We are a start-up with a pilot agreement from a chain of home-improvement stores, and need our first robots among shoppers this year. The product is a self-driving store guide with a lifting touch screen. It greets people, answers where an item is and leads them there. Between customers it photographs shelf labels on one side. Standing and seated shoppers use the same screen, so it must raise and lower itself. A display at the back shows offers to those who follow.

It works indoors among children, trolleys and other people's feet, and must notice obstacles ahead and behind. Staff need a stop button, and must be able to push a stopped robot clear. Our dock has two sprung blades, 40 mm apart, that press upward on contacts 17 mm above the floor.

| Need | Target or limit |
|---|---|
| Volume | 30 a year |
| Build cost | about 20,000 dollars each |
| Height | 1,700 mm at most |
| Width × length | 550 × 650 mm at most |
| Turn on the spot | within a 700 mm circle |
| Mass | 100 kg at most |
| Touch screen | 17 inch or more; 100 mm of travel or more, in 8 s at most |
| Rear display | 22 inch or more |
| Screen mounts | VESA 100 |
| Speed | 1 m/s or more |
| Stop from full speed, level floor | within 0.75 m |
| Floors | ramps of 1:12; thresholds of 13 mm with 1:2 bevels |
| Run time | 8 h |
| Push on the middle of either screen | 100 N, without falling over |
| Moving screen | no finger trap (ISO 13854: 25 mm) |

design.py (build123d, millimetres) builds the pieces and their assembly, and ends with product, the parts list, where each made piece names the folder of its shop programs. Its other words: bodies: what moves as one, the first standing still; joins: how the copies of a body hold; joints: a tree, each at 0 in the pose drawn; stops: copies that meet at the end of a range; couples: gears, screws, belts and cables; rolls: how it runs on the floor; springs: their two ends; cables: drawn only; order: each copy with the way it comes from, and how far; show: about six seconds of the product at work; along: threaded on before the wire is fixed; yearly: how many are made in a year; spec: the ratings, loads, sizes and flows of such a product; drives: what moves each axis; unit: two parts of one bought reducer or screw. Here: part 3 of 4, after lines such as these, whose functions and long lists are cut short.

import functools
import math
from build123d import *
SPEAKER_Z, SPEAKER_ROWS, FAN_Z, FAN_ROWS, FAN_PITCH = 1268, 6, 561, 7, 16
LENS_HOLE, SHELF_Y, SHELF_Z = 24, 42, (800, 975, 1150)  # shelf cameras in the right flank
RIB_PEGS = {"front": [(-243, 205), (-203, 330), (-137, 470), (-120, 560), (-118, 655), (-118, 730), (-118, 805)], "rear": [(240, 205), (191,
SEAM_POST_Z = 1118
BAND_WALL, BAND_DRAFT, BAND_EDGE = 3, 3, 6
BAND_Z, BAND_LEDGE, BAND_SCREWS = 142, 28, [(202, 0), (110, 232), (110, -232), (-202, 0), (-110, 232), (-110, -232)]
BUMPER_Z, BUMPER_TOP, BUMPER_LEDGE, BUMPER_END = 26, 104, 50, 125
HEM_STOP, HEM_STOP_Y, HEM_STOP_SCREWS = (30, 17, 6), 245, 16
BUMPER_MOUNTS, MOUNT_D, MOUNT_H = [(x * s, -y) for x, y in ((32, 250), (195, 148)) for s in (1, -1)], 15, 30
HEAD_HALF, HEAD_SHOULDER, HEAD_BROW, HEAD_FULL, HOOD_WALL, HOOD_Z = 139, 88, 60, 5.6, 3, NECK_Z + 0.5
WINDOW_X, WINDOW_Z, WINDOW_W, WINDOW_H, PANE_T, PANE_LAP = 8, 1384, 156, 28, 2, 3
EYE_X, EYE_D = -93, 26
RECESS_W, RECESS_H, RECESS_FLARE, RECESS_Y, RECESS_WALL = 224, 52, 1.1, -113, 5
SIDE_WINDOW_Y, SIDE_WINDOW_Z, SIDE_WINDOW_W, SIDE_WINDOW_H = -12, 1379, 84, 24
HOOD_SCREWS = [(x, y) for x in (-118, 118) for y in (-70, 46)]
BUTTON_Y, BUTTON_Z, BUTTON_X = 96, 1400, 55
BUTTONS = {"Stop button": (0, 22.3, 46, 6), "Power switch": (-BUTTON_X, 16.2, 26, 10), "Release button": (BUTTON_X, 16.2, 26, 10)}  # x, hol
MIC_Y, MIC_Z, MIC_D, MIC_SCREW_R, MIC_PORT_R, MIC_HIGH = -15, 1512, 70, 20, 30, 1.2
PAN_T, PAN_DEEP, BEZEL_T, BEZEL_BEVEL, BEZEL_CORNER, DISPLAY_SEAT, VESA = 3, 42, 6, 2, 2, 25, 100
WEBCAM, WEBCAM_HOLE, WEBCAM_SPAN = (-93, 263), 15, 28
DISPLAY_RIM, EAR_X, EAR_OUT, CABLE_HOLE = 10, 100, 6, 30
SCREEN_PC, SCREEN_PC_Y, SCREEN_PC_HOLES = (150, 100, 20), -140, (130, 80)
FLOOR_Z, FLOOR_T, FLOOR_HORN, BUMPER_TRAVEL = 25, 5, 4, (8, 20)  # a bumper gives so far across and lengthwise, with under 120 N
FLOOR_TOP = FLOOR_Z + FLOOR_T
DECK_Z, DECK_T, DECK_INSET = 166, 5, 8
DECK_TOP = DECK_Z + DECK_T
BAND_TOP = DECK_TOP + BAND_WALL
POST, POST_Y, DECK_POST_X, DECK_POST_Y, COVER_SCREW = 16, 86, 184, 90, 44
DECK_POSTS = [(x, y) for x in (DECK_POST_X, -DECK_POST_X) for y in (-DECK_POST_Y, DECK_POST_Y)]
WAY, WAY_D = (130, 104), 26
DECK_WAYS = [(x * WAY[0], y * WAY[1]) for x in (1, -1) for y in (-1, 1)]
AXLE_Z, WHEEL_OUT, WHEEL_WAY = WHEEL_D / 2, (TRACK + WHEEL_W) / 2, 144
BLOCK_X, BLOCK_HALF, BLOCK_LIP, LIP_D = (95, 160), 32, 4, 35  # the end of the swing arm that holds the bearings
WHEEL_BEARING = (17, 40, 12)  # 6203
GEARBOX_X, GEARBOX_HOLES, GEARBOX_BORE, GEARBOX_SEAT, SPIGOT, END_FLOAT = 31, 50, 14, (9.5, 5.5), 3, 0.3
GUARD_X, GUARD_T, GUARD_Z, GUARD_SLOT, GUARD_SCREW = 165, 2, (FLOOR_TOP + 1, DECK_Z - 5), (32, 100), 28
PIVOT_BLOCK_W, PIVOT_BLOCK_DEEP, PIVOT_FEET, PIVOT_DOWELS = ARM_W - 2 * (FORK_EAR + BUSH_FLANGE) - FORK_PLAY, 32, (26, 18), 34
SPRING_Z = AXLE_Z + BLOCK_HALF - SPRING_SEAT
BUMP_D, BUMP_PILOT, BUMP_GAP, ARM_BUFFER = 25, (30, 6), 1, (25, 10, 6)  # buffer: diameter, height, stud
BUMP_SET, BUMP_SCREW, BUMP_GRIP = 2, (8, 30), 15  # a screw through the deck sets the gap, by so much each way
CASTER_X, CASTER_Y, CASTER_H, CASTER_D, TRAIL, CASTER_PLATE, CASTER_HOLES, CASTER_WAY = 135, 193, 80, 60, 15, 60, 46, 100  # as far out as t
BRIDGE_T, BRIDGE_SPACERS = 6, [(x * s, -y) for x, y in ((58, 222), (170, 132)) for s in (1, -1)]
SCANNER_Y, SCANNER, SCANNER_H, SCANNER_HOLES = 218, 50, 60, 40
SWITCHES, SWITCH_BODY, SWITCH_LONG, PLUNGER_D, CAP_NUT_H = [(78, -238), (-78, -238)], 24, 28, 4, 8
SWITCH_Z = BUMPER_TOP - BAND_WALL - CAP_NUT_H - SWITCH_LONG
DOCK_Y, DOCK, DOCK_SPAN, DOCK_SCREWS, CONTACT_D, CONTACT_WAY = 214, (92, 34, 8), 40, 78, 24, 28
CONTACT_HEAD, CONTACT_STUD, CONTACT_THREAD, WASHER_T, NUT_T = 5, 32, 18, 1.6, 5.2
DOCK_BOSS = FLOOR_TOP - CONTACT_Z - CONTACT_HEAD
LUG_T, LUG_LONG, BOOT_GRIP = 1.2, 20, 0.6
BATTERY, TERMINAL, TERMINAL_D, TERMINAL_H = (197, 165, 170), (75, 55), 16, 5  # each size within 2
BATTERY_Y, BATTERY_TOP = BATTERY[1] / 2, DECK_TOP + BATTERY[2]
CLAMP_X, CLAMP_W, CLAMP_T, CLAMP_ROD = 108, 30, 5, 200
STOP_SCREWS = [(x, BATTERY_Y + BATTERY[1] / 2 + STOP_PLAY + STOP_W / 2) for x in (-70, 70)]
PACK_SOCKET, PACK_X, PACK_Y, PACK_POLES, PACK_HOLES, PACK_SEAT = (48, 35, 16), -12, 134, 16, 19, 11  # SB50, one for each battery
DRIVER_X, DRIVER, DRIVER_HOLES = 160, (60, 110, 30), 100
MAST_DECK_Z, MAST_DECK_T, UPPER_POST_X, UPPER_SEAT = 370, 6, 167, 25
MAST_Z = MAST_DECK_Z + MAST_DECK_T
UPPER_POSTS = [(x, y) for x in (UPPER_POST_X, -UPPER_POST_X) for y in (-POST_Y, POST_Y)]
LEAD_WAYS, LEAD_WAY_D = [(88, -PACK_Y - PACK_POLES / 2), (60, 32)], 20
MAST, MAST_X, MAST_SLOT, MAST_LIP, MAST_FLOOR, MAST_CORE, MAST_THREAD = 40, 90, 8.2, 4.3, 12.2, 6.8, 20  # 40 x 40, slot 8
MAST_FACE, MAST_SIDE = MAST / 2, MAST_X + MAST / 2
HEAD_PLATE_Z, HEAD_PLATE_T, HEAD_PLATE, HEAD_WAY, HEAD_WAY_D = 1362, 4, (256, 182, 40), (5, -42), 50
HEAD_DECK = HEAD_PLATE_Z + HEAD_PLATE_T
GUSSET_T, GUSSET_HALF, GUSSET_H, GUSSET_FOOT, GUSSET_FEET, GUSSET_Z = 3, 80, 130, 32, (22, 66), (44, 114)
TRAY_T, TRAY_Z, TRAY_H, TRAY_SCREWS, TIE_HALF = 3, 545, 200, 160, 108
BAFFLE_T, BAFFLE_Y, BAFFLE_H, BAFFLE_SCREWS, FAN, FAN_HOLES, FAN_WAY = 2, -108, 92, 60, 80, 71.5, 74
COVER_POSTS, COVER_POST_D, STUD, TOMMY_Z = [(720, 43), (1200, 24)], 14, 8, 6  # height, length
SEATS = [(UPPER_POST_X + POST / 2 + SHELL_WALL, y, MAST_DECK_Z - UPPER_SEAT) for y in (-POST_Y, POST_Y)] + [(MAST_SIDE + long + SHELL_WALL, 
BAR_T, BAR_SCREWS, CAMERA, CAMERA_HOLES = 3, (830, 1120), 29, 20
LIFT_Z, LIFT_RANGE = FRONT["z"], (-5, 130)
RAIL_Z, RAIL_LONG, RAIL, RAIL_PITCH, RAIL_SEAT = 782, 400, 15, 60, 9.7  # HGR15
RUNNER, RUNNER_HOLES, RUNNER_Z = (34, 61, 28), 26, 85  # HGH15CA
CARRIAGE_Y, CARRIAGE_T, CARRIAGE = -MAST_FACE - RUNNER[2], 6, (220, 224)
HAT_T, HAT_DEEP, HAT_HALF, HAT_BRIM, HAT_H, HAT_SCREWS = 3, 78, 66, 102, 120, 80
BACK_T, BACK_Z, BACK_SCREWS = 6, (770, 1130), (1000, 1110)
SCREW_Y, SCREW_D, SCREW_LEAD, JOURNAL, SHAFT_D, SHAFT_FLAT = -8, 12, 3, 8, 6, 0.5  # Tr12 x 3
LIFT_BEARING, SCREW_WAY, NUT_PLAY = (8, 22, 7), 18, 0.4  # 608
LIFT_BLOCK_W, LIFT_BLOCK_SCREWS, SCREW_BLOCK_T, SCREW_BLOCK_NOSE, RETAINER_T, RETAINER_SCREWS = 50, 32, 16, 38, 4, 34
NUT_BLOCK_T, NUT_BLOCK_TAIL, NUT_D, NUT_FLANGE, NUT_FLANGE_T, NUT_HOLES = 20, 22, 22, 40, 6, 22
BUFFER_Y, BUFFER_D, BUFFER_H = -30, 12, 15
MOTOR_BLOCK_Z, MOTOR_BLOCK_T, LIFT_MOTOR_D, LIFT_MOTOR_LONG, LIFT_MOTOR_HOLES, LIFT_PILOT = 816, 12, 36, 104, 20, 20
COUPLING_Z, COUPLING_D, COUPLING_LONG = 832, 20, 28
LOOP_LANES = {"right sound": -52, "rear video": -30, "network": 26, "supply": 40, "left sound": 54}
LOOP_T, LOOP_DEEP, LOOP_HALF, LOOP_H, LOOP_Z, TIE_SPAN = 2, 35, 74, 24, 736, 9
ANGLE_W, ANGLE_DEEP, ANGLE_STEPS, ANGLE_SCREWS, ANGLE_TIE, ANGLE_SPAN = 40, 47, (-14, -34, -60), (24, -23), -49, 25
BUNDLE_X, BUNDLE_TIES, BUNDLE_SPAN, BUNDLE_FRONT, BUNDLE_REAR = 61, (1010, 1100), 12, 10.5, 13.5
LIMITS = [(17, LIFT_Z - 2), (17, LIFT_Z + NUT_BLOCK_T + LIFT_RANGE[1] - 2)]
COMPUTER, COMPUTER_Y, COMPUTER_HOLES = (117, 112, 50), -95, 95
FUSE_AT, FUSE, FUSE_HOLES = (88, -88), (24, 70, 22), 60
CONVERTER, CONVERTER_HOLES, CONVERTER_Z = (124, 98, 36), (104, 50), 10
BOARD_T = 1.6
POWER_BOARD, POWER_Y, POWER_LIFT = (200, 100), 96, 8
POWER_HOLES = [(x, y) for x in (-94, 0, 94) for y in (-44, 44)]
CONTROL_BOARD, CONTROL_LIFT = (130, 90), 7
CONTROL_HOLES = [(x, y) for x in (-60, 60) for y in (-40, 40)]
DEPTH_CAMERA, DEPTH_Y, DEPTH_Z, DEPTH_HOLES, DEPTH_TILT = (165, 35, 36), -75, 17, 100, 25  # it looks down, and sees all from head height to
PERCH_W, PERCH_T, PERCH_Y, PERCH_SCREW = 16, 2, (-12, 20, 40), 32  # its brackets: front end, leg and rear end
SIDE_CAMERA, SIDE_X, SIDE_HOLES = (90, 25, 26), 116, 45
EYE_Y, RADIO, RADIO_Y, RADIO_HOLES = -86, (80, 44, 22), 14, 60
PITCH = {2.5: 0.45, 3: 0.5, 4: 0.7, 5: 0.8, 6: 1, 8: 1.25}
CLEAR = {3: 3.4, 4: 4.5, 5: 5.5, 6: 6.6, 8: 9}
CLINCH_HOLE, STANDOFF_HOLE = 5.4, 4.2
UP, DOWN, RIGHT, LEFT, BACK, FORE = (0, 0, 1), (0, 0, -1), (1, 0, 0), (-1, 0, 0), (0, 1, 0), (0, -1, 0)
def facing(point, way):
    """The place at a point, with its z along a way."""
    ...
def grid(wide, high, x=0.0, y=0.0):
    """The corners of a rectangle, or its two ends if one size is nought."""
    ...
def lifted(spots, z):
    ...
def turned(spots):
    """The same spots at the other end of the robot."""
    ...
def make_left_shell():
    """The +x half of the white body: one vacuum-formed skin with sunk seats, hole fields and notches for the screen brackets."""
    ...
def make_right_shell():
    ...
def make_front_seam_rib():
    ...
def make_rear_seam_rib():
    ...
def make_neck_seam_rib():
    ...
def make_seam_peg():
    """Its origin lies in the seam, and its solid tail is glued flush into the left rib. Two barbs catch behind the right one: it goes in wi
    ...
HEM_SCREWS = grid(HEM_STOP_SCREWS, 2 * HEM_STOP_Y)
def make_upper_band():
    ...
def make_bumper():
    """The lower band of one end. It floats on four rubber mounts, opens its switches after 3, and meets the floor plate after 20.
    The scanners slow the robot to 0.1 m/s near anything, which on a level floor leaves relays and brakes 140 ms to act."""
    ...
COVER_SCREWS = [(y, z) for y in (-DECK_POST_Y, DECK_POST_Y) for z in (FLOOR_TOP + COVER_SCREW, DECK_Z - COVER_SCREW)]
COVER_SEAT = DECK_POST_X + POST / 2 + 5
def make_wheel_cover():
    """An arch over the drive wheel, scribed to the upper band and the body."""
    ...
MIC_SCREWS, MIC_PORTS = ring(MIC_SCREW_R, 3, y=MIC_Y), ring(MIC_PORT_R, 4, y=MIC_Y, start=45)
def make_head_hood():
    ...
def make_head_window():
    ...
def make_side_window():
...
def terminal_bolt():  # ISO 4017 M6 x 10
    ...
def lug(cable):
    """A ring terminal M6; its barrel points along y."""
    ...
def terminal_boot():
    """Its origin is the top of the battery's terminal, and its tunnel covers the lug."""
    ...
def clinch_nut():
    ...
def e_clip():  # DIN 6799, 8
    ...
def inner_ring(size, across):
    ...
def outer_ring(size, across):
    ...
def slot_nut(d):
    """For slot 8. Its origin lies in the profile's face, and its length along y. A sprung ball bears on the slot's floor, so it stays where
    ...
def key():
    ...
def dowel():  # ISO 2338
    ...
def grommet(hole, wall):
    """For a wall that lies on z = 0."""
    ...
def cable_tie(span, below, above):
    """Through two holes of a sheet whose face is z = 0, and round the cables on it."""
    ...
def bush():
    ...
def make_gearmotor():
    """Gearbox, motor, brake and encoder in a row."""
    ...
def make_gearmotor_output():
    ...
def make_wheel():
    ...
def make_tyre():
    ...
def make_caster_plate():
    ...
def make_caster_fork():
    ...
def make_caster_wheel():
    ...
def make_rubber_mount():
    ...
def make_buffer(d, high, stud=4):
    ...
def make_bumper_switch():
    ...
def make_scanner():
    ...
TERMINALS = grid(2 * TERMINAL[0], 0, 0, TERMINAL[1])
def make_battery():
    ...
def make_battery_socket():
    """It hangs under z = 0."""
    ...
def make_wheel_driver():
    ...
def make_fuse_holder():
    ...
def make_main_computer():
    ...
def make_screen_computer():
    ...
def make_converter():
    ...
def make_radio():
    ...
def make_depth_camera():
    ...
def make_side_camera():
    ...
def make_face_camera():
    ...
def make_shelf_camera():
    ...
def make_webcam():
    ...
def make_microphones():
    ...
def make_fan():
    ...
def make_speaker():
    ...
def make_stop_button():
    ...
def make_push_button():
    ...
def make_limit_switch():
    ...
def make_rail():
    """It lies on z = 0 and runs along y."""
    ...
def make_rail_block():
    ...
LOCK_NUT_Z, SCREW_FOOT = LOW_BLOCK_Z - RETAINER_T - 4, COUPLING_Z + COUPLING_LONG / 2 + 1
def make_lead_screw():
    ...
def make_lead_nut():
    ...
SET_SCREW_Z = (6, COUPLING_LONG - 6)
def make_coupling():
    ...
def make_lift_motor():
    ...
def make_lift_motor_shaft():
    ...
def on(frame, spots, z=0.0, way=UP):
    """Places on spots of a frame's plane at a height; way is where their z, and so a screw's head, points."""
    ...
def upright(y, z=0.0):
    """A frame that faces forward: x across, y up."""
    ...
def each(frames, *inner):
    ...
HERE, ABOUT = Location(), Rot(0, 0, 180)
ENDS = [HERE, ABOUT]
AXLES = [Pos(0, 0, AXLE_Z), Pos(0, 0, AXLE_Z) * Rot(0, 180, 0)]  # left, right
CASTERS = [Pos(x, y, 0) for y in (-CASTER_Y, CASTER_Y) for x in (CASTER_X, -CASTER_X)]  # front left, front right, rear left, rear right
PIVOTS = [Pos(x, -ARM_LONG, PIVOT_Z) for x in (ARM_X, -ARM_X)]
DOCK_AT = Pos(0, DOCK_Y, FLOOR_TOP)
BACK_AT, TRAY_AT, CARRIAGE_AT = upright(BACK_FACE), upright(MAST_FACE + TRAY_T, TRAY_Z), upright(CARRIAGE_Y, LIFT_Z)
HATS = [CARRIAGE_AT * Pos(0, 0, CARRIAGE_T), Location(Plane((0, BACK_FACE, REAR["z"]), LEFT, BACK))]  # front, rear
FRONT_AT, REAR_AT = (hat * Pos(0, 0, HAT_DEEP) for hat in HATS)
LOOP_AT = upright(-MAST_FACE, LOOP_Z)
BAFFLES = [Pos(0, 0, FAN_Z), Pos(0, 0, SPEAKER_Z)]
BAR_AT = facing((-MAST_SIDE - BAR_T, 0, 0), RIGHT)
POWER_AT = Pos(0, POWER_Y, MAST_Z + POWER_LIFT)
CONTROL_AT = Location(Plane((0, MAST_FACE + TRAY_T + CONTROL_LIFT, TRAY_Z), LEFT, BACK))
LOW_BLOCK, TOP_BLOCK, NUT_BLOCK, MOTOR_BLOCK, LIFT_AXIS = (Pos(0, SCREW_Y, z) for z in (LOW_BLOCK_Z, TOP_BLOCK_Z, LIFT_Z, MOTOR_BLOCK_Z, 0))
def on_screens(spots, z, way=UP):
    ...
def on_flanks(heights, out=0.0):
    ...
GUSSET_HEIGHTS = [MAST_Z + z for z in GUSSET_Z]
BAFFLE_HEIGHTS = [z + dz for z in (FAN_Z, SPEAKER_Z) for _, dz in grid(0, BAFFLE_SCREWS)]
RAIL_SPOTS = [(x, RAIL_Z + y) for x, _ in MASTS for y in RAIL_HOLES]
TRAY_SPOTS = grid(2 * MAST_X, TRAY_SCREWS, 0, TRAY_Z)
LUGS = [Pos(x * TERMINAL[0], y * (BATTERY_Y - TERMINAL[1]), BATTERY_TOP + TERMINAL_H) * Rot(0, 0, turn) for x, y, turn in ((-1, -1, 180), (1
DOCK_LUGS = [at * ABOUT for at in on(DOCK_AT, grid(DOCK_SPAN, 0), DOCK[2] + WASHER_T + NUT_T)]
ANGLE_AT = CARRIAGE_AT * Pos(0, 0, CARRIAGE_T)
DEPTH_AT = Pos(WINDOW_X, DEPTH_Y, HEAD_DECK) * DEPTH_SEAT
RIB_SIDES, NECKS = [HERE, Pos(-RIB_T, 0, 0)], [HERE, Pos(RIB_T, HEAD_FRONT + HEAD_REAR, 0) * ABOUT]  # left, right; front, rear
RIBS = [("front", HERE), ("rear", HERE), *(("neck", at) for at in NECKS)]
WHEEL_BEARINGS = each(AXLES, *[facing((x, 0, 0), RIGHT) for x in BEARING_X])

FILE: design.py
PLACES = {
    # floor plate and drives
    "Floor plate": [Pos(0, 0, FLOOR_Z)],
    "Left swing arm": [Pos(0, 0, AXLE_Z)], "Right swing arm": [Pos(0, 0, AXLE_Z)],
    "Pivot block": PIVOTS,
    "Dowel": on(HERE, PIVOT_PINS, FLOOR_Z + 1),
    "Pivot bush": each(PIVOTS, facing((PIVOT_BLOCK_W / 2, 0, 0), RIGHT), facing((-PIVOT_BLOCK_W / 2, 0, 0), LEFT)),
    "Pivot pin": each(PIVOTS, facing((0, 0, 0), RIGHT)),
    "Pivot clip": each(PIVOTS, facing((CLIP_X + 0.02, 0, 0), RIGHT), facing((-CLIP_X - 0.02, 0, 0), LEFT)),
    "Axle": AXLES, "Drive gearmotor": AXLES, "Drive gearmotor output": AXLES, "Drive wheel": AXLES, "Drive tyre": AXLES,
    "Wheel bearing inner ring": WHEEL_BEARINGS, "Wheel bearing outer ring": WHEEL_BEARINGS,
    "Key": each(AXLES, *[Pos(x, 0, z) for x, z in KEYWAYS]),
    "Gearbox screw, thread lock": each(AXLES, *[facing((BLOCK_X[1] - GEARBOX_SEAT[1], y, z), RIGHT) for y, z in GEARBOX_SCREWS]),
    "Wheel washer": each(AXLES, facing((WHEEL_OUT, 0, 0), RIGHT)),
    "Wheel screw, thread lock": each(AXLES, facing((WHEEL_OUT + 3, 0, 0), RIGHT)),
    "Pivot screw, thread lock": on(HERE, PIVOT_SCREWS, FLOOR_Z, DOWN),
    "Floor screw, thread lock": on(HERE, FLOOR_POSTS, FLOOR_Z, DOWN),
    "Dock block": [DOCK_AT],
    "Dock contact": on(DOCK_AT, grid(DOCK_SPAN, 0), -DOCK_BOSS),
    "Contact washer": on(DOCK_AT, grid(DOCK_SPAN, 0), DOCK[2]),
    "Contact nut": on(DOCK_AT, grid(DOCK_SPAN, 0), DOCK[2] + WASHER_T),
    "Dock lug": DOCK_LUGS,
    "Dock lug nut": each(DOCK_LUGS, Pos(0, 0, LUG_T)),
    "Dock screw, nylon patch": on(DOCK_AT, grid(DOCK_SCREWS, 0), DOCK[2]),
    "Deck post": [Pos(x, y, FLOOR_TOP) for x, y in DECK_POSTS],
    "Wheel guard": ENDS,
    "Guard screw, thread lock": each(ENDS, *[facing((DECK_POST_X, s * (GUARD_HALF + GUARD_T), z), (0, s, 0)) for s in (-1, 1) for z in GUARD_HEIGHTS]),
    "Bridge spacer": on(HERE, SPACERS, FLOOR_TOP),
    "Bumper post": on(HERE, BUMPER_POSTS, FLOOR_TOP),
    "Rubber mount": on(HERE, BUMPER_POSTS, BUMPER_TOP - BAND_WALL - MOUNT_H),
    "Bumper": ENDS,
    "Bumper screw, nylon patch": on(HERE, BUMPER_POSTS, BUMPER_TOP),
    "Switch cam": on(HERE, SWITCH_SPOTS, BUMPER_TOP - BAND_WALL, DOWN),
    "Switch cam screw, nylon patch": on(HERE, SWITCH_SPOTS, BUMPER_TOP),
    # casters
    "Caster bridge": each(ENDS, Pos(0, 0, CASTER_H)),
    "Caster plate": CASTERS, "Caster fork": CASTERS, "Caster wheel": CASTERS,
    "Caster screw, thread lock": [at for caster in CASTERS for at in on(caster, grid(CASTER_HOLES, CASTER_HOLES), CASTER_H - 3, DOWN)],
    "Bridge screw, thread lock": on(HERE, SPACERS, CASTER_H + BRIDGE_T),
    "Scanner post": on(HERE, SCANNER_STAYS, CASTER_H + BRIDGE_T),
    "Scanner post screw, thread lock": on(HERE, SCANNER_STAYS, CASTER_H, DOWN),
    "Bumper switch": on(HERE, SWITCH_SPOTS, SWITCH_Z),
    "Switch nut": on(HERE, SWITCH_SPOTS, CASTER_H, DOWN),
    # springs
    "Drive spring": on(HERE, SPRING_SPOTS, SPRING_Z),
    "Bump stop": on(HERE, SPRING_SPOTS, BUMP_Z),
    "Arm buffer": on(HERE, SPRING_SPOTS, BUMP_Z, DOWN),
    # battery deck
    "Battery deck": [Pos(0, 0, DECK_Z)],
    "Deck grommet": on(HERE, DECK_WAYS, DECK_Z),

    "Bump stop screw, thread lock": on(HERE, SPRING_SPOTS, BUMP_Z + BUMP_LONG - BUMP_GRIP + BUMP_SCREW[1]),
    "Bump stop nut": on(HERE, SPRING_SPOTS, DECK_TOP),
    "Laser scanner": each(ENDS, facing((0, -SCANNER_Y, DECK_Z), DOWN)),
    "Scanner screw": on(HERE, SCANNER_SCREWS, DECK_TOP),
    "Upper post": [Pos(x, y, DECK_TOP) for x, y in UPPER_POSTS],
    "Upper post screw, thread lock": on(HERE, UPPER_POSTS, DECK_Z, DOWN),
    "Deck screw, thread lock": on(HERE, DECK_POSTS + SCANNER_STAYS, DECK_TOP),
    "Upper band": [HERE],
    "Band screw, nylon patch": on(HERE, BAND_SCREWS, BAND_TOP),
    "Hem stop": on(HERE, grid(0, 2 * HEM_STOP_Y), BAND_TOP),
    "Hem stop screw, nylon patch": on(HERE, HEM_SCREWS, BAND_TOP + HEM_STOP[2]),
    "Battery stop": each(ENDS, Pos(0, 0, DECK_TOP)),
    "Battery stop screw": on(HERE, STOP_SCREWS + turned(STOP_SCREWS), DECK_TOP + CLAMP_T),
    "Wheel driver": [Pos(x, 0, DECK_TOP) for x in (DRIVER_X, -DRIVER_X)],
    "Driver screw": on(HERE, DRIVER_SCREWS, DECK_TOP + 3),
    "Battery": each(ENDS, Pos(0, -BATTERY_Y, DECK_TOP)),
    "Battery lug": LUGS, "Terminal boot": LUGS,
    "Terminal bolt": each(LUGS, Pos(0, 0, LUG_T)),
    "Battery clamp": on(HERE, grid(0, 2 * BATTERY_Y), BATTERY_TOP),
    "Clamp rod": on(HERE, CLAMP_RODS, DECK_Z - 8 + CLAMP_ROD),
    "Clamp rod nut": on(HERE, CLAMP_RODS, DECK_TOP) + on(HERE, CLAMP_RODS, DECK_Z, DOWN),
    "Clamp nut": on(HERE, CLAMP_RODS, CLAMP_TOP),
    # mast
    "Mast deck": [Pos(0, 0, MAST_DECK_Z)],
    "Mast deck grommet": on(HERE, DECK_WAYS, MAST_DECK_Z),
    "Lead grommet": on(HERE, LEAD_WAYS, MAST_DECK_Z),
    "Battery socket": on(HERE, PACK_SPOTS, MAST_DECK_Z),
    "Battery socket screw": on(HERE, PACK_SCREWS, MAST_DECK_Z - PACK_SEAT, DOWN),
    "Mast deck screw, thread lock": on(HERE, UPPER_POSTS, MAST_Z),
    "Mast post": on(HERE, MASTS, MAST_Z),
    "Mast foot screw, thread lock": on(HERE, MASTS, MAST_DECK_Z, DOWN),
    "Slot nut M5": on_flanks(GUSSET_HEIGHTS + BAFFLE_HEIGHTS + [z for z, _ in COVER_POSTS]) + [facing((-MAST_SIDE, 0, z), LEFT) for z in BAR_SCREWS]
    + [facing((x, MAST_FACE, z), BACK) for x, z in TRAY_SPOTS + REAR_HAT_SPOTS + BACK_SPOTS] + on(LOOP_AT, MASTS),
    "Slot nut M4": on(upright(-MAST_FACE), RAIL_SPOTS),
    "Gusset": each(ENDS, Pos(MAST_SIDE, 0, MAST_Z)),
    "Gusset screw": on_flanks(GUSSET_HEIGHTS, GUSSET_T),
    "Gusset foot screw": on(HERE, GUSSET_SCREWS, MAST_Z + GUSSET_T),
    "Main computer": [Pos(0, COMPUTER_Y, MAST_Z)],
    "Computer screw": on(HERE, COMPUTER_SCREWS, MAST_DECK_Z, DOWN),
    "Main fuse": [Pos(*FUSE_AT, MAST_Z)],
    "Fuse screw": on(HERE, FUSE_SCREWS, MAST_Z + 4),
    "Power board standoff": on(HERE, POWER_SPOTS, MAST_DECK_Z),
    "Power board": [POWER_AT],
    "Power board screw": on(POWER_AT, POWER_HOLES, BOARD_T),
    "Board tray": [TRAY_AT],
    "Tray screw": on(TRAY_AT, grid(2 * MAST_X, TRAY_SCREWS), 0, DOWN),
    "Converter": [TRAY_AT * Pos(0, CONVERTER_Z, TRAY_T)],
    "Converter screw": on(TRAY_AT, CONVERTER_SCREWS, 0, DOWN),
    "Controller standoff": on(TRAY_AT, CONTROL_HOLES, TRAY_T, DOWN),
    "Controller board": [CONTROL_AT],
    "Controller screw": on(CONTROL_AT, CONTROL_HOLES, BOARD_T),
    "Baffle": BAFFLES,
    "Baffle screw": on_flanks(BAFFLE_HEIGHTS, BAFFLE_T),
    "Fan": on(upright(BAFFLE_Y + BAFFLE_T, FAN_Z), baffle_ports(), 0, DOWN),
    "Fan screw": on(upright(BAFFLE_Y, FAN_Z), BAFFLE_SPOTS),
    "Fan nut": on(upright(BAFFLE_Y + BAFFLE_T + 25, FAN_Z), BAFFLE_SPOTS, 0, DOWN),
    "Speaker": on(upright(BAFFLE_Y + BAFFLE_T, SPEAKER_Z), baffle_ports(), 0, DOWN),
    "Speaker screw": on(upright(BAFFLE_Y, SPEAKER_Z), BAFFLE_SPOTS),
    "Speaker nut": on(upright(BAFFLE_Y + BAFFLE_T + 2, SPEAKER_Z), BAFFLE_SPOTS, 0, DOWN),
    "Camera bar": [BAR_AT],
    "Camera bar screw": on(BAR_AT, [(0, z) for z in BAR_SCREWS], 0, DOWN),
    "Shelf camera": on(BAR_AT, [(SHELF_Y, z) for z in SHELF_Z], 0, DOWN),
    "Shelf camera screw": on(BAR_AT, [spot for z in SHELF_Z for spot in grid(0, CAMERA_HOLES, SHELF_Y, z)], BAR_T),
    "Long cover post": on_flanks([COVER_POSTS[0][0]]),
    "Short cover post": on_flanks([COVER_POSTS[1][0]]),
    # screen lift
    "Profile rail": [upright(-MAST_FACE) * Pos(x, RAIL_Z) for x, _ in MASTS],
    "Rail screw": on(upright(-MAST_FACE), RAIL_SPOTS, RAIL_SEAT),
    "Rail block": on(upright(-MAST_FACE, LIFT_Z), RUNNERS),
    "Carriage plate": [CARRIAGE_AT],
    "Carriage screw": on(CARRIAGE_AT, RUNNER_SCREWS, CARRIAGE_T),
    "Back plate": [BACK_AT],
    "Back plate screw": on(BACK_AT, BACK_SPOTS, 0, DOWN),
    "Seam post": on(BACK_AT, [(0, SEAM_POST_Z)], 0, DOWN),
    "Seam post screw, thread lock": on(BACK_AT, [(0, SEAM_POST_Z)], BACK_T),
    "Motor block": [MOTOR_BLOCK],
    "Screw block": [LOW_BLOCK, TOP_BLOCK],
    "Lift block screw": on(BACK_AT, LIFT_BLOCK_SPOTS, 0, DOWN),
    "Lift bearing inner ring": [LOW_BLOCK, TOP_BLOCK], "Lift bearing outer ring": [LOW_BLOCK, TOP_BLOCK],
    "Bearing retainer": each([LOW_BLOCK, TOP_BLOCK], Pos(0, 0, -RETAINER_T)),
    "Retainer screw, thread lock": each([LOW_BLOCK, TOP_BLOCK], *on(HERE, grid(RETAINER_SCREWS, 0), -RETAINER_T, DOWN)),
    "Buffer": [LOW_BLOCK * Pos(0, BUFFER_Y, SCREW_BLOCK_T), TOP_BLOCK * facing((0, BUFFER_Y, 0), DOWN)],
    "Lead screw": [LIFT_AXIS],
    "Spacer ring": [LOW_BLOCK * Pos(0, 0, -RETAINER_T)],
    "Lock nut, thread lock": [LIFT_AXIS * Pos(0, 0, LOCK_NUT_Z)],
    "Lead nut": [NUT_BLOCK], "Nut block": [NUT_BLOCK],
    "Lead nut screw, nylon patch": on(NUT_BLOCK, NUT_SPOTS, -NUT_FLANGE_T, DOWN),
    "Nut block screw": on(CARRIAGE_AT, NUT_BLOCK_SPOTS, CARRIAGE_T),
    "Coupling": [LIFT_AXIS * Pos(0, 0, COUPLING_Z)],
    "Coupling screw, thread lock": [LIFT_AXIS * facing((0, SHAFT_FLAT - SHAFT_D / 2 - 6, COUPLING_Z + z), FORE) for z in SET_SCREW_Z],
    "Lift motor": [MOTOR_BLOCK], "Lift motor shaft": [MOTOR_BLOCK],
    "Lift motor screw, thread lock": on(MOTOR_BLOCK, grid(LIFT_MOTOR_HOLES, LIFT_MOTOR_HOLES), MOTOR_BLOCK_T),
    "Limit switch": on(upright(SCREW_Y + NUT_BLOCK_TAIL + 1.5), LIMITS, 0, DOWN),
    "Limit switch nut": on(BACK_AT, LIMITS, 0, DOWN),
    "Loop bracket": [LOOP_AT],
    "Loop bracket screw": on(LOOP_AT, MASTS, LOOP_T),
    "Cable tie": on(LOOP_AT, [(x, 0) for x in LOOP_LANES.values()], LOOP_DEEP),
    "Tie angle": [ANGLE_AT],
    "Tie angle screw": on(ANGLE_AT, ANGLE_SPOTS, LOOP_T),
    "Carriage tie": on(ANGLE_AT, [(0, ANGLE_TIE)], ANGLE_DEEP),
    "Bundle tie": on(BACK_AT, [(BUNDLE_X, z) for z in BUNDLE_TIES], 0, DOWN),
    # screens
    "Screen bracket": HATS,
    "Bracket nut": [at for hat in HATS for at in on(hat, grid(VESA, VESA), HAT_DEEP - HAT_T, DOWN)],
    "Front bracket screw, thread lock": on(HATS[0], HAT_SPOTS, HAT_T),
    "Rear bracket screw, thread lock": on(HATS[1], HAT_SPOTS, HAT_T),
    "Front pan": [FRONT_AT], "Rear pan": [REAR_AT],
    "VESA screw": on_screens(lambda screen: grid(VESA, VESA), PAN_T),
    "Screen grommet": each([FRONT_AT, REAR_AT], Pos(0, 0, -HAT_T)),
    "Display standoff": on_screens(ears, 0),
    "Webcam standoff": on(FRONT_AT, WEBCAM_SCREWS),
    "Bezel post": on_screens(lambda screen: screen["screws"], PAN_T),
    "Bezel post screw, thread lock": on_screens(lambda screen: screen["screws"], 0, DOWN),
    "Screen computer": [FRONT_AT * Pos(0, SCREEN_PC_Y, PAN_T)],
    "Screen computer screw": on(FRONT_AT, SCREEN_PC_SCREWS, 0, DOWN),
    "Front display": [FRONT_AT * Pos(0, 0, DISPLAY_SEAT)], "Rear display": [REAR_AT * Pos(0, 0, DISPLAY_SEAT)],
    "Display screw": on_screens(ears, DISPLAY_SEAT + 1.5),
    "Bezel camera": [FRONT_AT * Pos(*WEBCAM, DISPLAY_SEAT)],
    "Bezel camera screw": on(FRONT_AT, WEBCAM_SCREWS, DISPLAY_SEAT + BOARD_T),
    "Front bezel": [FRONT_AT * Pos(0, 0, PAN_DEEP)], "Rear bezel": [REAR_AT * Pos(0, 0, PAN_DEEP)],
    "Bezel screw, nylon patch": on_screens(lambda screen: screen["screws"], PAN_DEEP + BEZEL_T),
    # head
    "Head plate": [Pos(0, 0, HEAD_PLATE_Z)],
    "Head grommet": on(HERE, [HEAD_WAY], HEAD_PLATE_Z),
    "Head plate screw": on(HERE, MASTS, HEAD_DECK),
    "Depth camera": [DEPTH_AT],
    "Depth camera bracket": on(HERE, grid(DEPTH_HOLES, 0, WINDOW_X, DEPTH_Y), HEAD_DECK),
    "Depth camera screw": on(DEPTH_AT, grid(DEPTH_HOLES, 0), -PERCH_T, DOWN),
    "Depth camera bracket screw": on(HERE, PERCH_SCREWS, HEAD_DECK + PERCH_T),
    "Face camera": [Pos(EYE_X, EYE_Y, HEAD_DECK)],
    "Side camera": [Pos(s * SIDE_X, SIDE_WINDOW_Y, HEAD_DECK) * Rot(0, 0, s * 90) for s in (1, -1)],
    "Radio": [Pos(0, RADIO_Y, HEAD_DECK)],
    "Head unit screw": on(HERE, HEAD_UNIT_SCREWS, HEAD_PLATE_Z, DOWN),
    "Head hood": [HERE],
    "Hood insert": on(HERE, HOOD_SCREWS, HEAD_DECK, DOWN),
    "Hood screw, nylon patch": on(HERE, HOOD_SCREWS, HEAD_PLATE_Z, DOWN),
    "Head window": [facing((WINDOW_X, RECESS_Y, WINDOW_Z), BACK)],
    "Side window": [facing((s * (HEAD_HALF - 0.4), SIDE_WINDOW_Y, SIDE_WINDOW_Z), (-s, 0, 0)) for s in (1, -1)],
    "Microphone array": [Pos(0, MIC_Y, MIC_Z)],
    "Microphone screw": on(HERE, MIC_SCREWS, MIC_Z - BOARD_T, DOWN),
    **{name: [facing((x, BUTTON_Y, BUTTON_Z), BACK)] for name, (x, _, _, _) in BUTTONS.items()},
    **{f"{name} nut": [facing((x, BUTTON_Y - panel, BUTTON_Z), FORE)] for name, (x, _, _, panel) in BUTTONS.items()},
    # covers
    "Left shell": [HERE], "Right shell": [HERE],
    "Front seam rib": RIB_SIDES, "Rear seam rib": RIB_SIDES, "Neck seam rib": each(RIB_SIDES, *NECKS),
    "Seam peg": [facing((0, (at * Pos(0, y, z)).position.Y, z), LEFT) for name, at in RIBS for y, z in RIB_PEGS[name]],
    "Shell screw, nylon patch": each(ENDS, *[facing(seat, RIGHT) for seat in SEATS]),
    "Wheel cover": ENDS,
    "Wheel cover screw, nylon patch": each(ENDS, *[facing((COVER_SEAT, y, z), RIGHT) for y, z in COVER_SCREWS]),
}

if __name__ == "__main__":
    assembly = Compound(children=[
        PLACES["Floor plate"][0] * make_floor_plate(),  # Floor plate-1
        PLACES["Left swing arm"][0] * make_left_swing_arm(),  # Left swing arm-1
        PLACES["Right swing arm"][0] * make_right_swing_arm(),  # Right swing arm-1
        *[at * make_pivot_block() for at in PLACES["Pivot block"]],  # Pivot block
        *[at * bush() for at in PLACES["Pivot bush"]],  # Pivot bush
        *[at * make_pivot_pin() for at in PLACES["Pivot pin"]],  # Pivot pin
        *[at * e_clip() for at in PLACES["Pivot clip"]],  # Pivot clip
        *[at * dowel() for at in PLACES["Dowel"]],  # Dowel
        *[at * make_axle() for at in PLACES["Axle"]],  # Axle
        *[at * make_gearmotor() for at in PLACES["Drive gearmotor"]],  # Drive gearmotor
        *[at * make_gearmotor_output() for at in PLACES["Drive gearmotor output"]],  # Drive gearmotor output
        *[at * make_wheel() for at in PLACES["Drive wheel"]],  # Drive wheel
        *[at * make_tyre() for at in PLACES["Drive tyre"]],  # Drive tyre
        *[at * inner_ring(WHEEL_BEARING, 24.4) for at in PLACES["Wheel bearing inner ring"]],  # Wheel bearing inner ring
        *[at * outer_ring(WHEEL_BEARING, 24.4) for at in PLACES["Wheel bearing outer ring"]],  # Wheel bearing outer ring
        *[at * key() for at in PLACES["Key"]],  # Key
        *[at * cap_screw(5, 70) for at in PLACES["Gearbox screw, thread lock"]],  # Gearbox screw, thread lock
        *[at * sleeve(26, CLEAR[6], 3) for at in PLACES["Wheel washer"]],  # Wheel washer
        *[at * button_screw(6, 16) for at in PLACES["Wheel screw, thread lock"]],  # Wheel screw, thread lock
        *[at * button_screw(6, 16) for at in PLACES["Pivot screw, thread lock"]],  # Pivot screw, thread lock
        *[at * sunk_screw(16) for at in PLACES["Floor screw, thread lock"]],  # Floor screw, thread lock
        PLACES["Dock block"][0] * make_dock_block(),  # Dock block-1
        *[at * make_dock_contact() for at in PLACES["Dock contact"]],  # Dock contact
        *[at * sleeve(12, 6.4, WASHER_T) for at in PLACES["Contact washer"]],  # Contact washer
        *[at * nut(6, 10, NUT_T) for at in PLACES["Contact nut"]],  # Contact nut
        *[at * lug(3) for at in PLACES["Dock lug"]],  # Dock lug
        *[at * locking_nut(6) for at in PLACES["Dock lug nut"]],  # Dock lug nut
        *[at * button_screw(4, 12) for at in PLACES["Dock screw, nylon patch"]],  # Dock screw, nylon patch
        *[at * make_deck_post() for at in PLACES["Deck post"]],  # Deck post
        *[at * make_wheel_guard() for at in PLACES["Wheel guard"]],  # Wheel guard
        *[at * button_screw(4, 10) for at in PLACES["Guard screw, thread lock"]],  # Guard screw, thread lock
        *[at * make_bridge_spacer() for at in PLACES["Bridge spacer"]],  # Bridge spacer
        *[at * make_bumper_post() for at in PLACES["Bumper post"]],  # Bumper post
        *[at * make_rubber_mount() for at in PLACES["Rubber mount"]],  # Rubber mount
        *[at * make_bumper() for at in PLACES["Bumper"]],  # Bumper
        *[at * button_screw(4, 8) for at in PLACES["Bumper screw, nylon patch"]],  # Bumper screw, nylon patch
        *[at * cap_nut() for at in PLACES["Switch cam"]],  # Switch cam
        *[at * button_screw(4, 6) for at in PLACES["Switch cam screw, nylon patch"]],  # Switch cam screw, nylon patch
        *[at * make_caster_bridge() for at in PLACES["Caster bridge"]],  # Caster bridge
        *[at * make_caster_plate() for at in PLACES["Caster plate"]],  # Caster plate
        *[at * make_caster_fork() for at in PLACES["Caster fork"]],  # Caster fork
        *[at * make_caster_wheel() for at in PLACES["Caster wheel"]],  # Caster wheel
        *[at * button_screw(6, 10) for at in PLACES["Caster screw, thread lock"]],  # Caster screw, thread lock
        *[at * button_screw(6, 16) for at in PLACES["Bridge screw, thread lock"]],  # Bridge screw, thread lock
        *[at * make_scanner_post() for at in PLACES["Scanner post"]],  # Scanner post
        *[at * button_screw(6, 16) for at in PLACES["Scanner post screw, thread lock"]],  # Scanner post screw, thread lock
        *[at * make_bumper_switch() for at in PLACES["Bumper switch"]],  # Bumper switch
        *[at * nut(8, 13, 4) for at in PLACES["Switch nut"]],  # Switch nut
        *[at * make_drive_spring() for at in PLACES["Drive spring"]],  # Drive spring
        *[at * make_bump_stop() for at in PLACES["Bump stop"]],  # Bump stop
        *[at * make_buffer(*ARM_BUFFER) for at in PLACES["Arm buffer"]],  # Arm buffer
        PLACES["Battery deck"][0] * make_battery_deck(),  # Battery deck-1
        *[at * grommet(WAY_D, DECK_T) for at in PLACES["Deck grommet"]],  # Deck grommet
        *[at * set_screw(*BUMP_SCREW) for at in PLACES["Bump stop screw, thread lock"]],  # Bump stop screw, thread lock
        *[at * nut(8, 13, 4) for at in PLACES["Bump stop nut"]],  # Bump stop nut
        *[at * make_scanner() for at in PLACES["Laser scanner"]],  # Laser scanner
        *[at * button_screw(3, 10) for at in PLACES["Scanner screw"]],  # Scanner screw
        *[at * make_upper_post() for at in PLACES["Upper post"]],  # Upper post
        *[at * button_screw(6, 16) for at in PLACES["Upper post screw, thread lock"]],  # Upper post screw, thread lock
        *[at * button_screw(6, 16) for at in PLACES["Deck screw, thread lock"]],  # Deck screw, thread lock
        PLACES["Upper band"][0] * make_upper_band(),  # Upper band-1
        *[at * button_screw(4, 8) for at in PLACES["Band screw, nylon patch"]],  # Band screw, nylon patch
        *[at * make_hem_stop() for at in PLACES["Hem stop"]],  # Hem stop
        *[at * button_screw(4, 14) for at in PLACES["Hem stop screw, nylon patch"]],  # Hem stop screw, nylon patch
        *[at * make_battery_stop() for at in PLACES["Battery stop"]],  # Battery stop
        *[at * button_screw(4, 10) for at in PLACES["Battery stop screw"]],  # Battery stop screw
        *[at * make_wheel_driver() for at in PLACES["Wheel driver"]],  # Wheel driver
        *[at * button_screw(4, 8) for at in PLACES["Driver screw"]],  # Driver screw
        *[at * make_battery() for at in PLACES["Battery"]],  # Battery
        *[at * lug(5) for at in PLACES["Battery lug"]],  # Battery lug
        *[at * terminal_boot() for at in PLACES["Terminal boot"]],  # Terminal boot
        *[at * terminal_bolt() for at in PLACES["Terminal bolt"]],  # Terminal bolt
        *[at * make_battery_clamp() for at in PLACES["Battery clamp"]],  # Battery clamp
        *[at * rod(6, CLAMP_ROD) for at in PLACES["Clamp rod"]],  # Clamp rod
        *[at * nut(6, 10, NUT_T) for at in PLACES["Clamp rod nut"]],  # Clamp rod nut
        *[at * locking_nut(6) for at in PLACES["Clamp nut"]],  # Clamp nut
        PLACES["Mast deck"][0] * make_mast_deck(),  # Mast deck-1
        *[at * grommet(WAY_D, MAST_DECK_T) for at in PLACES["Mast deck grommet"]],  # Mast deck grommet
        *[at * grommet(LEAD_WAY_D, MAST_DECK_T) for at in PLACES["Lead grommet"]],  # Lead grommet
        *[at * make_battery_socket() for at in PLACES["Battery socket"]],  # Battery socket
        *[at * button_screw(3, 16) for at in PLACES["Battery socket screw"]],  # Battery socket screw
        *[at * button_screw(6, 16) for at in PLACES["Mast deck screw, thread lock"]],  # Mast deck screw, thread lock
        *[at * make_mast_post() for at in PLACES["Mast post"]],  # Mast post
        *[at * button_screw(8, 20) for at in PLACES["Mast foot screw, thread lock"]],  # Mast foot screw, thread lock
        *[at * slot_nut(5) for at in PLACES["Slot nut M5"]],  # Slot nut M5
        *[at * slot_nut(4) for at in PLACES["Slot nut M4"]],  # Slot nut M4
        *[at * make_gusset() for at in PLACES["Gusset"]],  # Gusset
        *[at * button_screw(5, 10) for at in PLACES["Gusset screw"]],  # Gusset screw
        *[at * button_screw(6, 10) for at in PLACES["Gusset foot screw"]],  # Gusset foot screw
        PLACES["Main computer"][0] * make_main_computer(),  # Main computer-1
        *[at * button_screw(3, 12) for at in PLACES["Computer screw"]],  # Computer screw
        PLACES["Main fuse"][0] * make_fuse_holder(),  # Main fuse-1
        *[at * button_screw(4, 10) for at in PLACES["Fuse screw"]],  # Fuse screw
        *[at * sleeve(STANDOFF_HOLE, 3, MAST_DECK_T + POWER_LIFT) for at in PLACES["Power board standoff"]],  # Power board standoff
        PLACES["Power board"][0] * make_power_board(),  # Power board-1
        *[at * button_screw(3, 8) for at in PLACES["Power board screw"]],  # Power board screw
        PLACES["Board tray"][0] * make_board_tray(),  # Board tray-1
        *[at * button_screw(5, 10) for at in PLACES["Tray screw"]],  # Tray screw
        PLACES["Converter"][0] * make_converter(),  # Converter-1
        *[at * button_screw(3, 8) for at in PLACES["Converter screw"]],  # Converter screw
        *[at * sleeve(STANDOFF_HOLE, 3, TRAY_T + CONTROL_LIFT) for at in PLACES["Controller standoff"]],  # Controller standoff
        PLACES["Controller board"][0] * make_controller_board(),  # Controller board-1
        *[at * button_screw(3, 8) for at in PLACES["Controller screw"]],  # Controller screw
        *[at * make_baffle() for at in PLACES["Baffle"]],  # Baffle
        *[at * button_screw(5, 10) for at in PLACES["Baffle screw"]],  # Baffle screw
        *[at * make_fan() for at in PLACES["Fan"]],  # Fan
        *[at * button_screw(4, 35) for at in PLACES["Fan screw"]],  # Fan screw
        *[at * locking_nut(4) for at in PLACES["Fan nut"]],  # Fan nut
        *[at * make_speaker() for at in PLACES["Speaker"]],  # Speaker
        *[at * button_screw(4, 12) for at in PLACES["Speaker screw"]],  # Speaker screw
        *[at * locking_nut(4) for at in PLACES["Speaker nut"]],  # Speaker nut
        PLACES["Camera bar"][0] * make_camera_bar(),  # Camera bar-1
        *[at * button_screw(5, 10) for at in PLACES["Camera bar screw"]],  # Camera bar screw
        *[at * make_shelf_camera() for at in PLACES["Shelf camera"]],  # Shelf camera
        *[at * button_screw(3, 8) for at in PLACES["Shelf camera screw"]],  # Shelf camera screw
        *[at * make_long_cover_post() for at in PLACES["Long cover post"]],  # Long cover post
        *[at * make_short_cover_post() for at in PLACES["Short cover post"]],  # Short cover post
        *[at * make_rail() for at in PLACES["Profile rail"]],  # Profile rail
        *[at * cap_screw(4, 16) for at in PLACES["Rail screw"]],  # Rail screw
        *[at * make_rail_block() for at in PLACES["Rail block"]],  # Rail block
        PLACES["Carriage plate"][0] * make_carriage_plate(),  # Carriage plate-1
        *[at * button_screw(4, 10) for at in PLACES["Carriage screw"]],  # Carriage screw
        PLACES["Back plate"][0] * make_back_plate(),  # Back plate-1
        *[at * button_screw(5, 12) for at in PLACES["Back plate screw"]],  # Back plate screw
        PLACES["Seam post"][0] * make_seam_post(),  # Seam post-1
        PLACES["Seam post screw, thread lock"][0] * button_screw(6, 16),  # Seam post screw, thread lock-1
        PLACES["Motor block"][0] * make_motor_block(),  # Motor block-1
        *[at * make_screw_block() for at in PLACES["Screw block"]],  # Screw block
        *[at * button_screw(5, 16) for at in PLACES["Lift block screw"]],  # Lift block screw
        *[at * inner_ring(LIFT_BEARING, 12.5) for at in PLACES["Lift bearing inner ring"]],  # Lift bearing inner ring
        *[at * outer_ring(LIFT_BEARING, 12.5) for at in PLACES["Lift bearing outer ring"]],  # Lift bearing outer ring
        *[at * make_bearing_retainer() for at in PLACES["Bearing retainer"]],  # Bearing retainer
        *[at * button_screw(4, 10) for at in PLACES["Retainer screw, thread lock"]],  # Retainer screw, thread lock
        *[at * make_buffer(BUFFER_D, BUFFER_H) for at in PLACES["Buffer"]],  # Buffer
        PLACES["Lead screw"][0] * make_lead_screw(),  # Lead screw-1
        PLACES["Spacer ring"][0] * sleeve(12, JOURNAL + 0.1, RETAINER_T),  # Spacer ring-1
        PLACES["Lock nut, thread lock"][0] * nut(8, 13, 4),  # Lock nut, thread lock-1
        PLACES["Lead nut"][0] * make_lead_nut(),  # Lead nut-1
        PLACES["Nut block"][0] * make_nut_block(),  # Nut block-1
        *[at * button_screw(4, 12) for at in PLACES["Lead nut screw, nylon patch"]],  # Lead nut screw, nylon patch
        *[at * button_screw(5, 16) for at in PLACES["Nut block screw"]],  # Nut block screw
        PLACES["Coupling"][0] * make_coupling(),  # Coupling-1
        *[at * set_screw(4, 6) for at in PLACES["Coupling screw, thread lock"]],  # Coupling screw, thread lock
        PLACES["Lift motor"][0] * make_lift_motor(),  # Lift motor-1

        PLACES["Lift motor shaft"][0] * make_lift_motor_shaft(),  # Lift motor shaft-1
        *[at * cap_screw(3, 16) for at in PLACES["Lift motor screw, thread lock"]],  # Lift motor screw, thread lock
        *[at * make_limit_switch() for at in PLACES["Limit switch"]],  # Limit switch
        *[at * nut(8, 13, 4) for at in PLACES["Limit switch nut"]],  # Limit switch nut
        PLACES["Loop bracket"][0] * make_loop_bracket(),  # Loop bracket-1
        *[at * button_screw(5, 10) for at in PLACES["Loop bracket screw"]],  # Loop bracket screw
        *[at * cable_tie(TIE_SPAN, LOOP_T, 5.5) for at in PLACES["Cable tie"]],  # Cable tie
        PLACES["Tie angle"][0] * make_tie_angle(),  # Tie angle-1
        *[at * button_screw(4, 8) for at in PLACES["Tie angle screw"]],  # Tie angle screw
        PLACES["Carriage tie"][0] * cable_tie(ANGLE_SPAN, LOOP_T, 5.5),  # Carriage tie-1
        *[at * cable_tie(TIE_SPAN, BACK_T + BUNDLE_FRONT, BUNDLE_REAR) for at in PLACES["Bundle tie"]],  # Bundle tie
        *[at * make_screen_bracket() for at in PLACES["Screen bracket"]],  # Screen bracket
        *[at * clinch_nut() for at in PLACES["Bracket nut"]],  # Bracket nut
        *[at * button_screw(5, 10) for at in PLACES["Front bracket screw, thread lock"]],  # Front bracket screw, thread lock
        *[at * button_screw(5, 16) for at in PLACES["Rear bracket screw, thread lock"]],  # Rear bracket screw, thread lock
        PLACES["Front pan"][0] * make_front_pan(),  # Front pan-1
        PLACES["Rear pan"][0] * make_rear_pan(),  # Rear pan-1
        *[at * button_screw(4, 10) for at in PLACES["VESA screw"]],  # VESA screw
        *[at * grommet(CABLE_HOLE, HAT_T + PAN_T) for at in PLACES["Screen grommet"]],  # Screen grommet
        *[at * sleeve(STANDOFF_HOLE, 3, DISPLAY_SEAT) for at in PLACES["Display standoff"]],  # Display standoff
        *[at * sleeve(STANDOFF_HOLE, 3, DISPLAY_SEAT) for at in PLACES["Webcam standoff"]],  # Webcam standoff
        *[at * make_bezel_post() for at in PLACES["Bezel post"]],  # Bezel post
        *[at * button_screw(3, 8) for at in PLACES["Bezel post screw, thread lock"]],  # Bezel post screw, thread lock
        PLACES["Screen computer"][0] * make_screen_computer(),  # Screen computer-1
        *[at * button_screw(3, 8) for at in PLACES["Screen computer screw"]],  # Screen computer screw
        PLACES["Front display"][0] * make_front_display(),  # Front display-1
        PLACES["Rear display"][0] * make_rear_display(),  # Rear display-1
        *[at * button_screw(3, 8) for at in PLACES["Display screw"]],  # Display screw
        PLACES["Bezel camera"][0] * make_webcam(),  # Bezel camera-1
        *[at * button_screw(3, 8) for at in PLACES["Bezel camera screw"]],  # Bezel camera screw
        PLACES["Front bezel"][0] * make_front_bezel(),  # Front bezel-1
        PLACES["Rear bezel"][0] * make_rear_bezel(),  # Rear bezel-1
        *[at * button_screw(3, 12) for at in PLACES["Bezel screw, nylon patch"]],  # Bezel screw, nylon patch
        PLACES["Head plate"][0] * make_head_plate(),  # Head plate-1
        PLACES["Head grommet"][0] * grommet(HEAD_WAY_D, HEAD_PLATE_T),  # Head grommet-1
        *[at * button_screw(8, 20) for at in PLACES["Head plate screw"]],  # Head plate screw
        PLACES["Depth camera"][0] * make_depth_camera(),  # Depth camera-1
        *[at * make_depth_camera_bracket() for at in PLACES["Depth camera bracket"]],  # Depth camera bracket
        *[at * button_screw(3, 8) for at in PLACES["Depth camera screw"]],  # Depth camera screw
        *[at * button_screw(4, 6) for at in PLACES["Depth camera bracket screw"]],  # Depth camera bracket screw
        PLACES["Face camera"][0] * make_face_camera(),  # Face camera-1
        *[at * make_side_camera() for at in PLACES["Side camera"]],  # Side camera
        PLACES["Radio"][0] * make_radio(),  # Radio-1
        *[at * button_screw(3, 10) for at in PLACES["Head unit screw"]],  # Head unit screw
        PLACES["Head hood"][0] * make_head_hood(),  # Head hood-1
        *[at * sleeve(5, 4, 8, -8) for at in PLACES["Hood insert"]],  # Hood insert
        *[at * button_screw(4, 10) for at in PLACES["Hood screw, nylon patch"]],  # Hood screw, nylon patch
        PLACES["Head window"][0] * make_head_window(),  # Head window-1
        *[at * make_side_window() for at in PLACES["Side window"]],  # Side window
        PLACES["Microphone array"][0] * make_microphones(),  # Microphone array-1
        *[at * tapping_screw() for at in PLACES["Microphone screw"]],  # Microphone screw
        PLACES["Stop button"][0] * make_stop_button(),  # Stop button-1
        PLACES["Power switch"][0] * make_push_button(),  # Power switch-1
        PLACES["Release button"][0] * make_push_button(),  # Release button-1
        PLACES["Stop button nut"][0] * nut(22, 26, 5),  # Stop button nut-1
        PLACES["Power switch nut"][0] * nut(16, 19, 3),  # Power switch nut-1
        PLACES["Release button nut"][0] * nut(16, 19, 3),  # Release button nut-1
        PLACES["Left shell"][0] * make_left_shell(),  # Left shell-1
        PLACES["Right shell"][0] * make_right_shell(),  # Right shell-1
        *[at * make_front_seam_rib() for at in PLACES["Front seam rib"]],  # Front seam rib
        *[at * make_rear_seam_rib() for at in PLACES["Rear seam rib"]],  # Rear seam rib
        *[at * make_neck_seam_rib() for at in PLACES["Neck seam rib"]],  # Neck seam rib
        *[at * make_seam_peg() for at in PLACES["Seam peg"]],  # Seam peg
        *[at * button_screw(4, 10) for at in PLACES["Shell screw, nylon patch"]],  # Shell screw, nylon patch
        *[at * make_wheel_cover() for at in PLACES["Wheel cover"]],  # Wheel cover
        *[at * button_screw(4, 12) for at in PLACES["Wheel cover screw, nylon patch"]],  # Wheel cover screw, nylon patch
    ])


# ================================================================ product
WHITE, WHITE_PAINT, BLUE, BLUE_PAINT = "#f1eee4 plastic", "#f1eee4 paint", "#10308f plastic", "#10308f paint"
GLOSS_BLACK, BLACK_ANODISED, INFRARED, DARK = "#07090a paint", "black anodised", "#2a060c plastic", "#16171a plastic"

MADE = [  # material, finish, pieces
    ("ABS", WHITE, ["Left shell", "Right shell", "Front bezel", "Rear bezel"]),
    ("ABS", BLUE, ["Upper band", "Bumper"]),
    ("PA12", BLUE_PAINT, ["Wheel cover"]),
    ("PA12", GLOSS_BLACK, ["Head hood"]),
    ("PA12", "black plastic", ["Dock block"]),
    ("acrylic", INFRARED, ["Head window", "Side window"]),
    ("aluminium 5052-H32", WHITE_PAINT, ["Front pan", "Rear pan"]),
    ("mild steel S235", "black paint", ["Floor plate"]),
    ("aluminium 6061-T6", BLACK_ANODISED, ["Battery deck", "Caster bridge", "Deck post", "Bridge spacer", "Bumper post", "Bump stop", "Left swing arm", "Right swing arm", "Pivot block"]),
    ("aluminium 6061-T6", "aluminium", ["Scanner post", "Upper post", "Battery stop", "Battery clamp", "Mast deck", "Head plate", "Back plate", "Carriage plate", "Motor block", "Screw block", "Nut block", "Long cover post", "Short cover post", "Bezel post", "Hem stop"]),
    ("aluminium 5052-H32", "aluminium", ["Gusset", "Board tray", "Camera bar", "Screen bracket", "Loop bracket", "Tie angle", "Bearing retainer", "Depth camera bracket"]),
    ("aluminium 5052-H32", BLACK_ANODISED, ["Baffle", "Wheel guard"]),
    ("aluminium 6063-T6", "aluminium", ["Mast post"]),
    ("steel C45", "blackened steel", ["Axle", "Pivot pin"]),
    ("spring steel", "blackened steel", ["Drive spring"]),
    ("brass C360", "nickel", ["Dock contact"]),
    ("FR4", "green", ["Power board", "Controller board"]),
    ("ABS", WHITE, ["Front seam rib", "Rear seam rib", "Neck seam rib", "Seam peg"]),
    ("aluminium 6061-T6", "aluminium", ["Seam post"]),
]
STANDARD = {
    "BEARING 608": ["Lift bearing inner ring", "Lift bearing outer ring"],
    "BEARING 6203": ["Wheel bearing inner ring", "Wheel bearing outer ring"],
    "CLINCH M4": ["Bracket nut"],
    "DIN1587 M4": ["Switch cam"],
    "DIN6799 8": ["Pivot clip"],
    "INSERT M4x8": ["Hood insert"],
    "ISO10511 M4": ["Fan nut", "Speaker nut"],
    "ISO7040 M6": ["Clamp nut", "Dock lug nut"],
    "ISO10642 M6x16": ["Floor screw, thread lock"],
    "ISO2338 5x12": ["Dowel"],
    "ISO4017 M6x10": ["Terminal bolt"],
    "ISO4026 M4x6": ["Coupling screw, thread lock"],
    "ISO4026 M8x30": ["Bump stop screw, thread lock"],
    "ISO4032 M6": ["Clamp rod nut", "Contact nut"],
    "ISO4035 M8": ["Bump stop nut"],
    "ISO4035 M8x1": ["Lock nut, thread lock", "Limit switch nut", "Switch nut"],
    "ISO4762 M3x16": ["Lift motor screw, thread lock"],
    "ISO4762 M4x16": ["Rail screw"],
    "ISO4762 M5x70": ["Gearbox screw, thread lock"],
    "ISO7089 M6": ["Contact washer"],
    "ISO7380 M3x10": ["Scanner screw", "Head unit screw"],
    "ISO7380 M3x12": ["Computer screw", "Bezel screw, nylon patch"],
    "ISO7380 M3x16": ["Battery socket screw"],
    "ISO7380 M3x8": ["Converter screw", "Shelf camera screw", "Bezel post screw, thread lock", "Screen computer screw", "Power board screw", "Controller screw", "Display screw", "Bezel camera screw", "Depth camera screw"],
    "ISO7380 M4x10": ["Battery stop screw", "Fuse screw", "VESA screw", "Carriage screw", "Retainer screw, thread lock", "Hood screw, nylon patch", "Shell screw, nylon patch", "Guard screw, thread lock"],
    "ISO7380 M4x12": ["Speaker screw", "Dock screw, nylon patch", "Lead nut screw, nylon patch", "Wheel cover screw, nylon patch"],
    "ISO7380 M4x14": ["Hem stop screw, nylon patch"],
    "ISO7380 M4x35": ["Fan screw"],
    "ISO7380 M4x6": ["Switch cam screw, nylon patch", "Depth camera bracket screw"],
    "ISO7380 M4x8": ["Bumper screw, nylon patch", "Band screw, nylon patch", "Driver screw", "Tie angle screw"],
    "ISO7380 M5x10": ["Gusset screw", "Tray screw", "Baffle screw", "Camera bar screw", "Loop bracket screw", "Front bracket screw, thread lock"],
    "ISO7380 M5x12": ["Back plate screw"],
    "ISO7380 M5x16": ["Lift block screw", "Nut block screw", "Rear bracket screw, thread lock"],
    "ISO7380 M6x10": ["Caster screw, thread lock", "Gusset foot screw"],
    "ISO7380 M6x16": ["Pivot screw, thread lock", "Bridge screw, thread lock", "Scanner post screw, thread lock", "Seam post screw, thread lock", "Upper post screw, thread lock", "Deck screw, thread lock", "Mast deck screw, thread lock", "Wheel screw, thread lock"],
    "ISO7380 M8x20": ["Mast foot screw, thread lock", "Head plate screw"],
    "ROD M6x200": ["Clamp rod"],
    "STANDOFF M3x10": ["Controller standoff"],
    "STANDOFF M3x14": ["Power board standoff"],
    "STANDOFF M3x25": ["Display standoff", "Webcam standoff"],
    "TAPPING 2.9x9.5": ["Microphone screw"],
}


def threads(d, deep, way, points, male=False, pitch=None):
    return [{"male": male, "d": d, "pitch": pitch or PITCH[d], "from": list(p), "to": [a + deep * b for a, b in zip(p, way)]} for p in points]


def feet(spots):
    return threads(3, 7, UP, lifted(spots, 0))


def unit(name, grams, finish=DARK, material=None, tapped=None):
    return {"bought": name, "grams": grams, "finish": finish, **({"material": material} if material else {}), **({"threads": tapped} if tapped else {})}


GEARMOTOR = "brushless gear motor 24 V 100 W, 5.1 N m at 150 rpm, right-angle bevel gearbox 20:1 with hollow shaft 14, spring-applied brake 0.3 N m, encoder 500 lines"
WHEEL = "drive wheel 150 x 40, polyurethane tyre on an aluminium hub, bore 17 with keyway 5"
CASTER = "swivel castor, polyurethane wheel 60, offset 15, plate 60 x 60, 50 kg"
LEAD_SCREW = "lead screw Tr12x3 with machined ends and flanged polymer nut"
LIFT_MOTOR = "DC gear motor 24 V 20 W, planetary gearbox 6:1, 500 rpm, with encoder and suppression capacitors"
ORIGIN = [(0, 0, 0)]
UNITS = {
    "Drive gearmotor": unit(GEARMOTOR, 2500, "dark grey paint", tapped=threads(5, 12, LEFT, [(BLOCK_X[0], y, z) for y, z in GEARBOX_SCREWS])),
    "Drive gearmotor output": unit(GEARMOTOR, 160, "steel"),
    "Drive wheel": unit(WHEEL, 700, "aluminium", "aluminium A356"), "Drive tyre": unit(WHEEL, 250, "#2a2a2c rubber"),
    "Key": unit("parallel key DIN 6885 A 5x5x32", 6, "steel", "steel C45"),
    "Wheel washer": unit("shaft end washer 26 x 6.6 x 3", 12, "zinc steel", "mild steel S235"),
    "Caster plate": unit(CASTER, 130, "zinc steel"), "Caster fork": unit(CASTER, 130, "zinc steel"), "Caster wheel": unit(CASTER, 70, "#2a2a2c rubber"),
    "Pivot bush": unit("flanged plain bush 10 x 12 x 10, polymer", 1, "#55575a plastic", "acetal (POM)"),
    "Rubber mount": unit("vibration mount 15 x 30, stud and thread M4, 45 Shore A", 10, "black rubber", None, threads(4, 8, DOWN, ORIGIN, True) + threads(4, 7, DOWN, [(0, 0, MOUNT_H)])),
    "Bumper switch": unit("ball plunger switch M8, stroke 2 mm, closing contact, 24 V 1 A", 12, "nickel", tapped=threads(8, SWITCH_BODY, UP, ORIGIN, True, 1)),
    "Arm buffer": unit("rubber buffer 25 x 10, stud M6, 70 Shore A", 14, "black rubber", None, threads(6, 12, DOWN, ORIGIN, True)),
    "Laser scanner": unit("2D laser scanner, 270 degrees, 10 m, 12 V 4 W, Ethernet", 130, tapped=feet(grid(SCANNER_HOLES, 0))),
    "Battery": unit("sealed lead battery 12 V 50 Ah", 14800, "#303236 plastic", tapped=threads(6, 11, DOWN, lifted(TERMINALS, BATTERY[2] + TERMINAL_H))),
    "Battery lug": unit("ring terminal M6 for 6 mm2, tinned", 4, "nickel", "copper"), "Dock lug": unit("ring terminal M6 for 1.5 mm2, tinned", 2, "nickel", "copper"),
    "Terminal boot": unit("insulating boot for a battery terminal 16", 3, "black rubber", "rubber"),
    "Battery socket": unit("touch-safe keyed battery connector SB50, two poles, 50 A", 35, "#c0281e plastic"),
    "Wheel driver": unit("brushless motor driver 24 V 10 A, 20 A peak, with two-channel safe torque off, encoder input and CAN", 230, "dark grey paint"),
    "Main fuse": unit("MIDI fuse 30 A 32 V in a covered holder", 45),
    "Main computer": unit("small computer 12 V 35 W with fan, three Ethernet and six USB ports, one of them USB-C with 3 A", 600, "dark grey paint", tapped=feet(grid(COMPUTER_HOLES, 0))),
    "Converter": unit("DC-DC converter 24 V to 12 V 150 W", 480, "aluminium", tapped=feet(grid(*CONVERTER_HOLES))),
    "Deck grommet": unit("rubber grommet, hole 26, wall 5", 3, "black rubber", "rubber"), "Mast deck grommet": unit("rubber grommet, hole 26, wall 6", 3, "black rubber", "rubber"),
    "Lead grommet": unit("rubber grommet, hole 20, wall 6", 2, "black rubber", "rubber"), "Screen grommet": unit("rubber grommet, hole 30, wall 6", 3, "black rubber", "rubber"),
    "Head grommet": unit("rubber grommet, hole 50, wall 4", 5, "black rubber", "rubber"),
    **{name: unit("cable tie 3.6 wide", 0.3, "black plastic", "PA6") for name in ("Cable tie", "Carriage tie", "Bundle tie")},
    "Slot nut M5": unit("slot nut for slot 8 with spring ball, M5", 12, "zinc steel", "mild steel S235", threads(5, 8.5, DOWN, [(0, 0, -0.8)])),
    "Slot nut M4": unit("slot nut for slot 8 with spring ball, M4", 12, "zinc steel", "mild steel S235", threads(4, 8.5, DOWN, [(0, 0, -0.8)])),
    "Fan": unit("fan 80 x 25, 12 V 1.5 W", 80),
    "Speaker": unit("full-range speaker 82 mm, 8 ohm 10 W", 260),
    "Shelf camera": unit("USB colour camera 29 x 29 with lens, 5 V 2 W", 70, tapped=feet(grid(0, CAMERA_HOLES))),
    "Profile rail": unit("profile rail HGR15, 400 long", 580, "steel"),
    "Rail block": unit("profile rail carriage block HGH15CA, size 15", 180, "steel", tapped=threads(4, 6, DOWN, lifted(grid(RUNNER_HOLES, RUNNER_HOLES), RUNNER[2]))),
    "Lead screw": unit(LEAD_SCREW, 150, "steel", "stainless steel 304", threads(JOURNAL, 8, UP, [(0, 0, LOCK_NUT_Z - 3)], True, 1)),
    "Lead nut": unit(LEAD_SCREW, 16, "#d8d2b0 plastic", "acetal (POM)"),
    "Spacer ring": unit("spacer ring 8 x 12 x 4", 1, "steel", "mild steel S235"),
    "Coupling": unit("flexible beam coupling 6 to 6, 20 x 28", 20, "aluminium", tapped=threads(4, 7, BACK, [(0, -COUPLING_D / 2, z) for z in SET_SCREW_Z])),
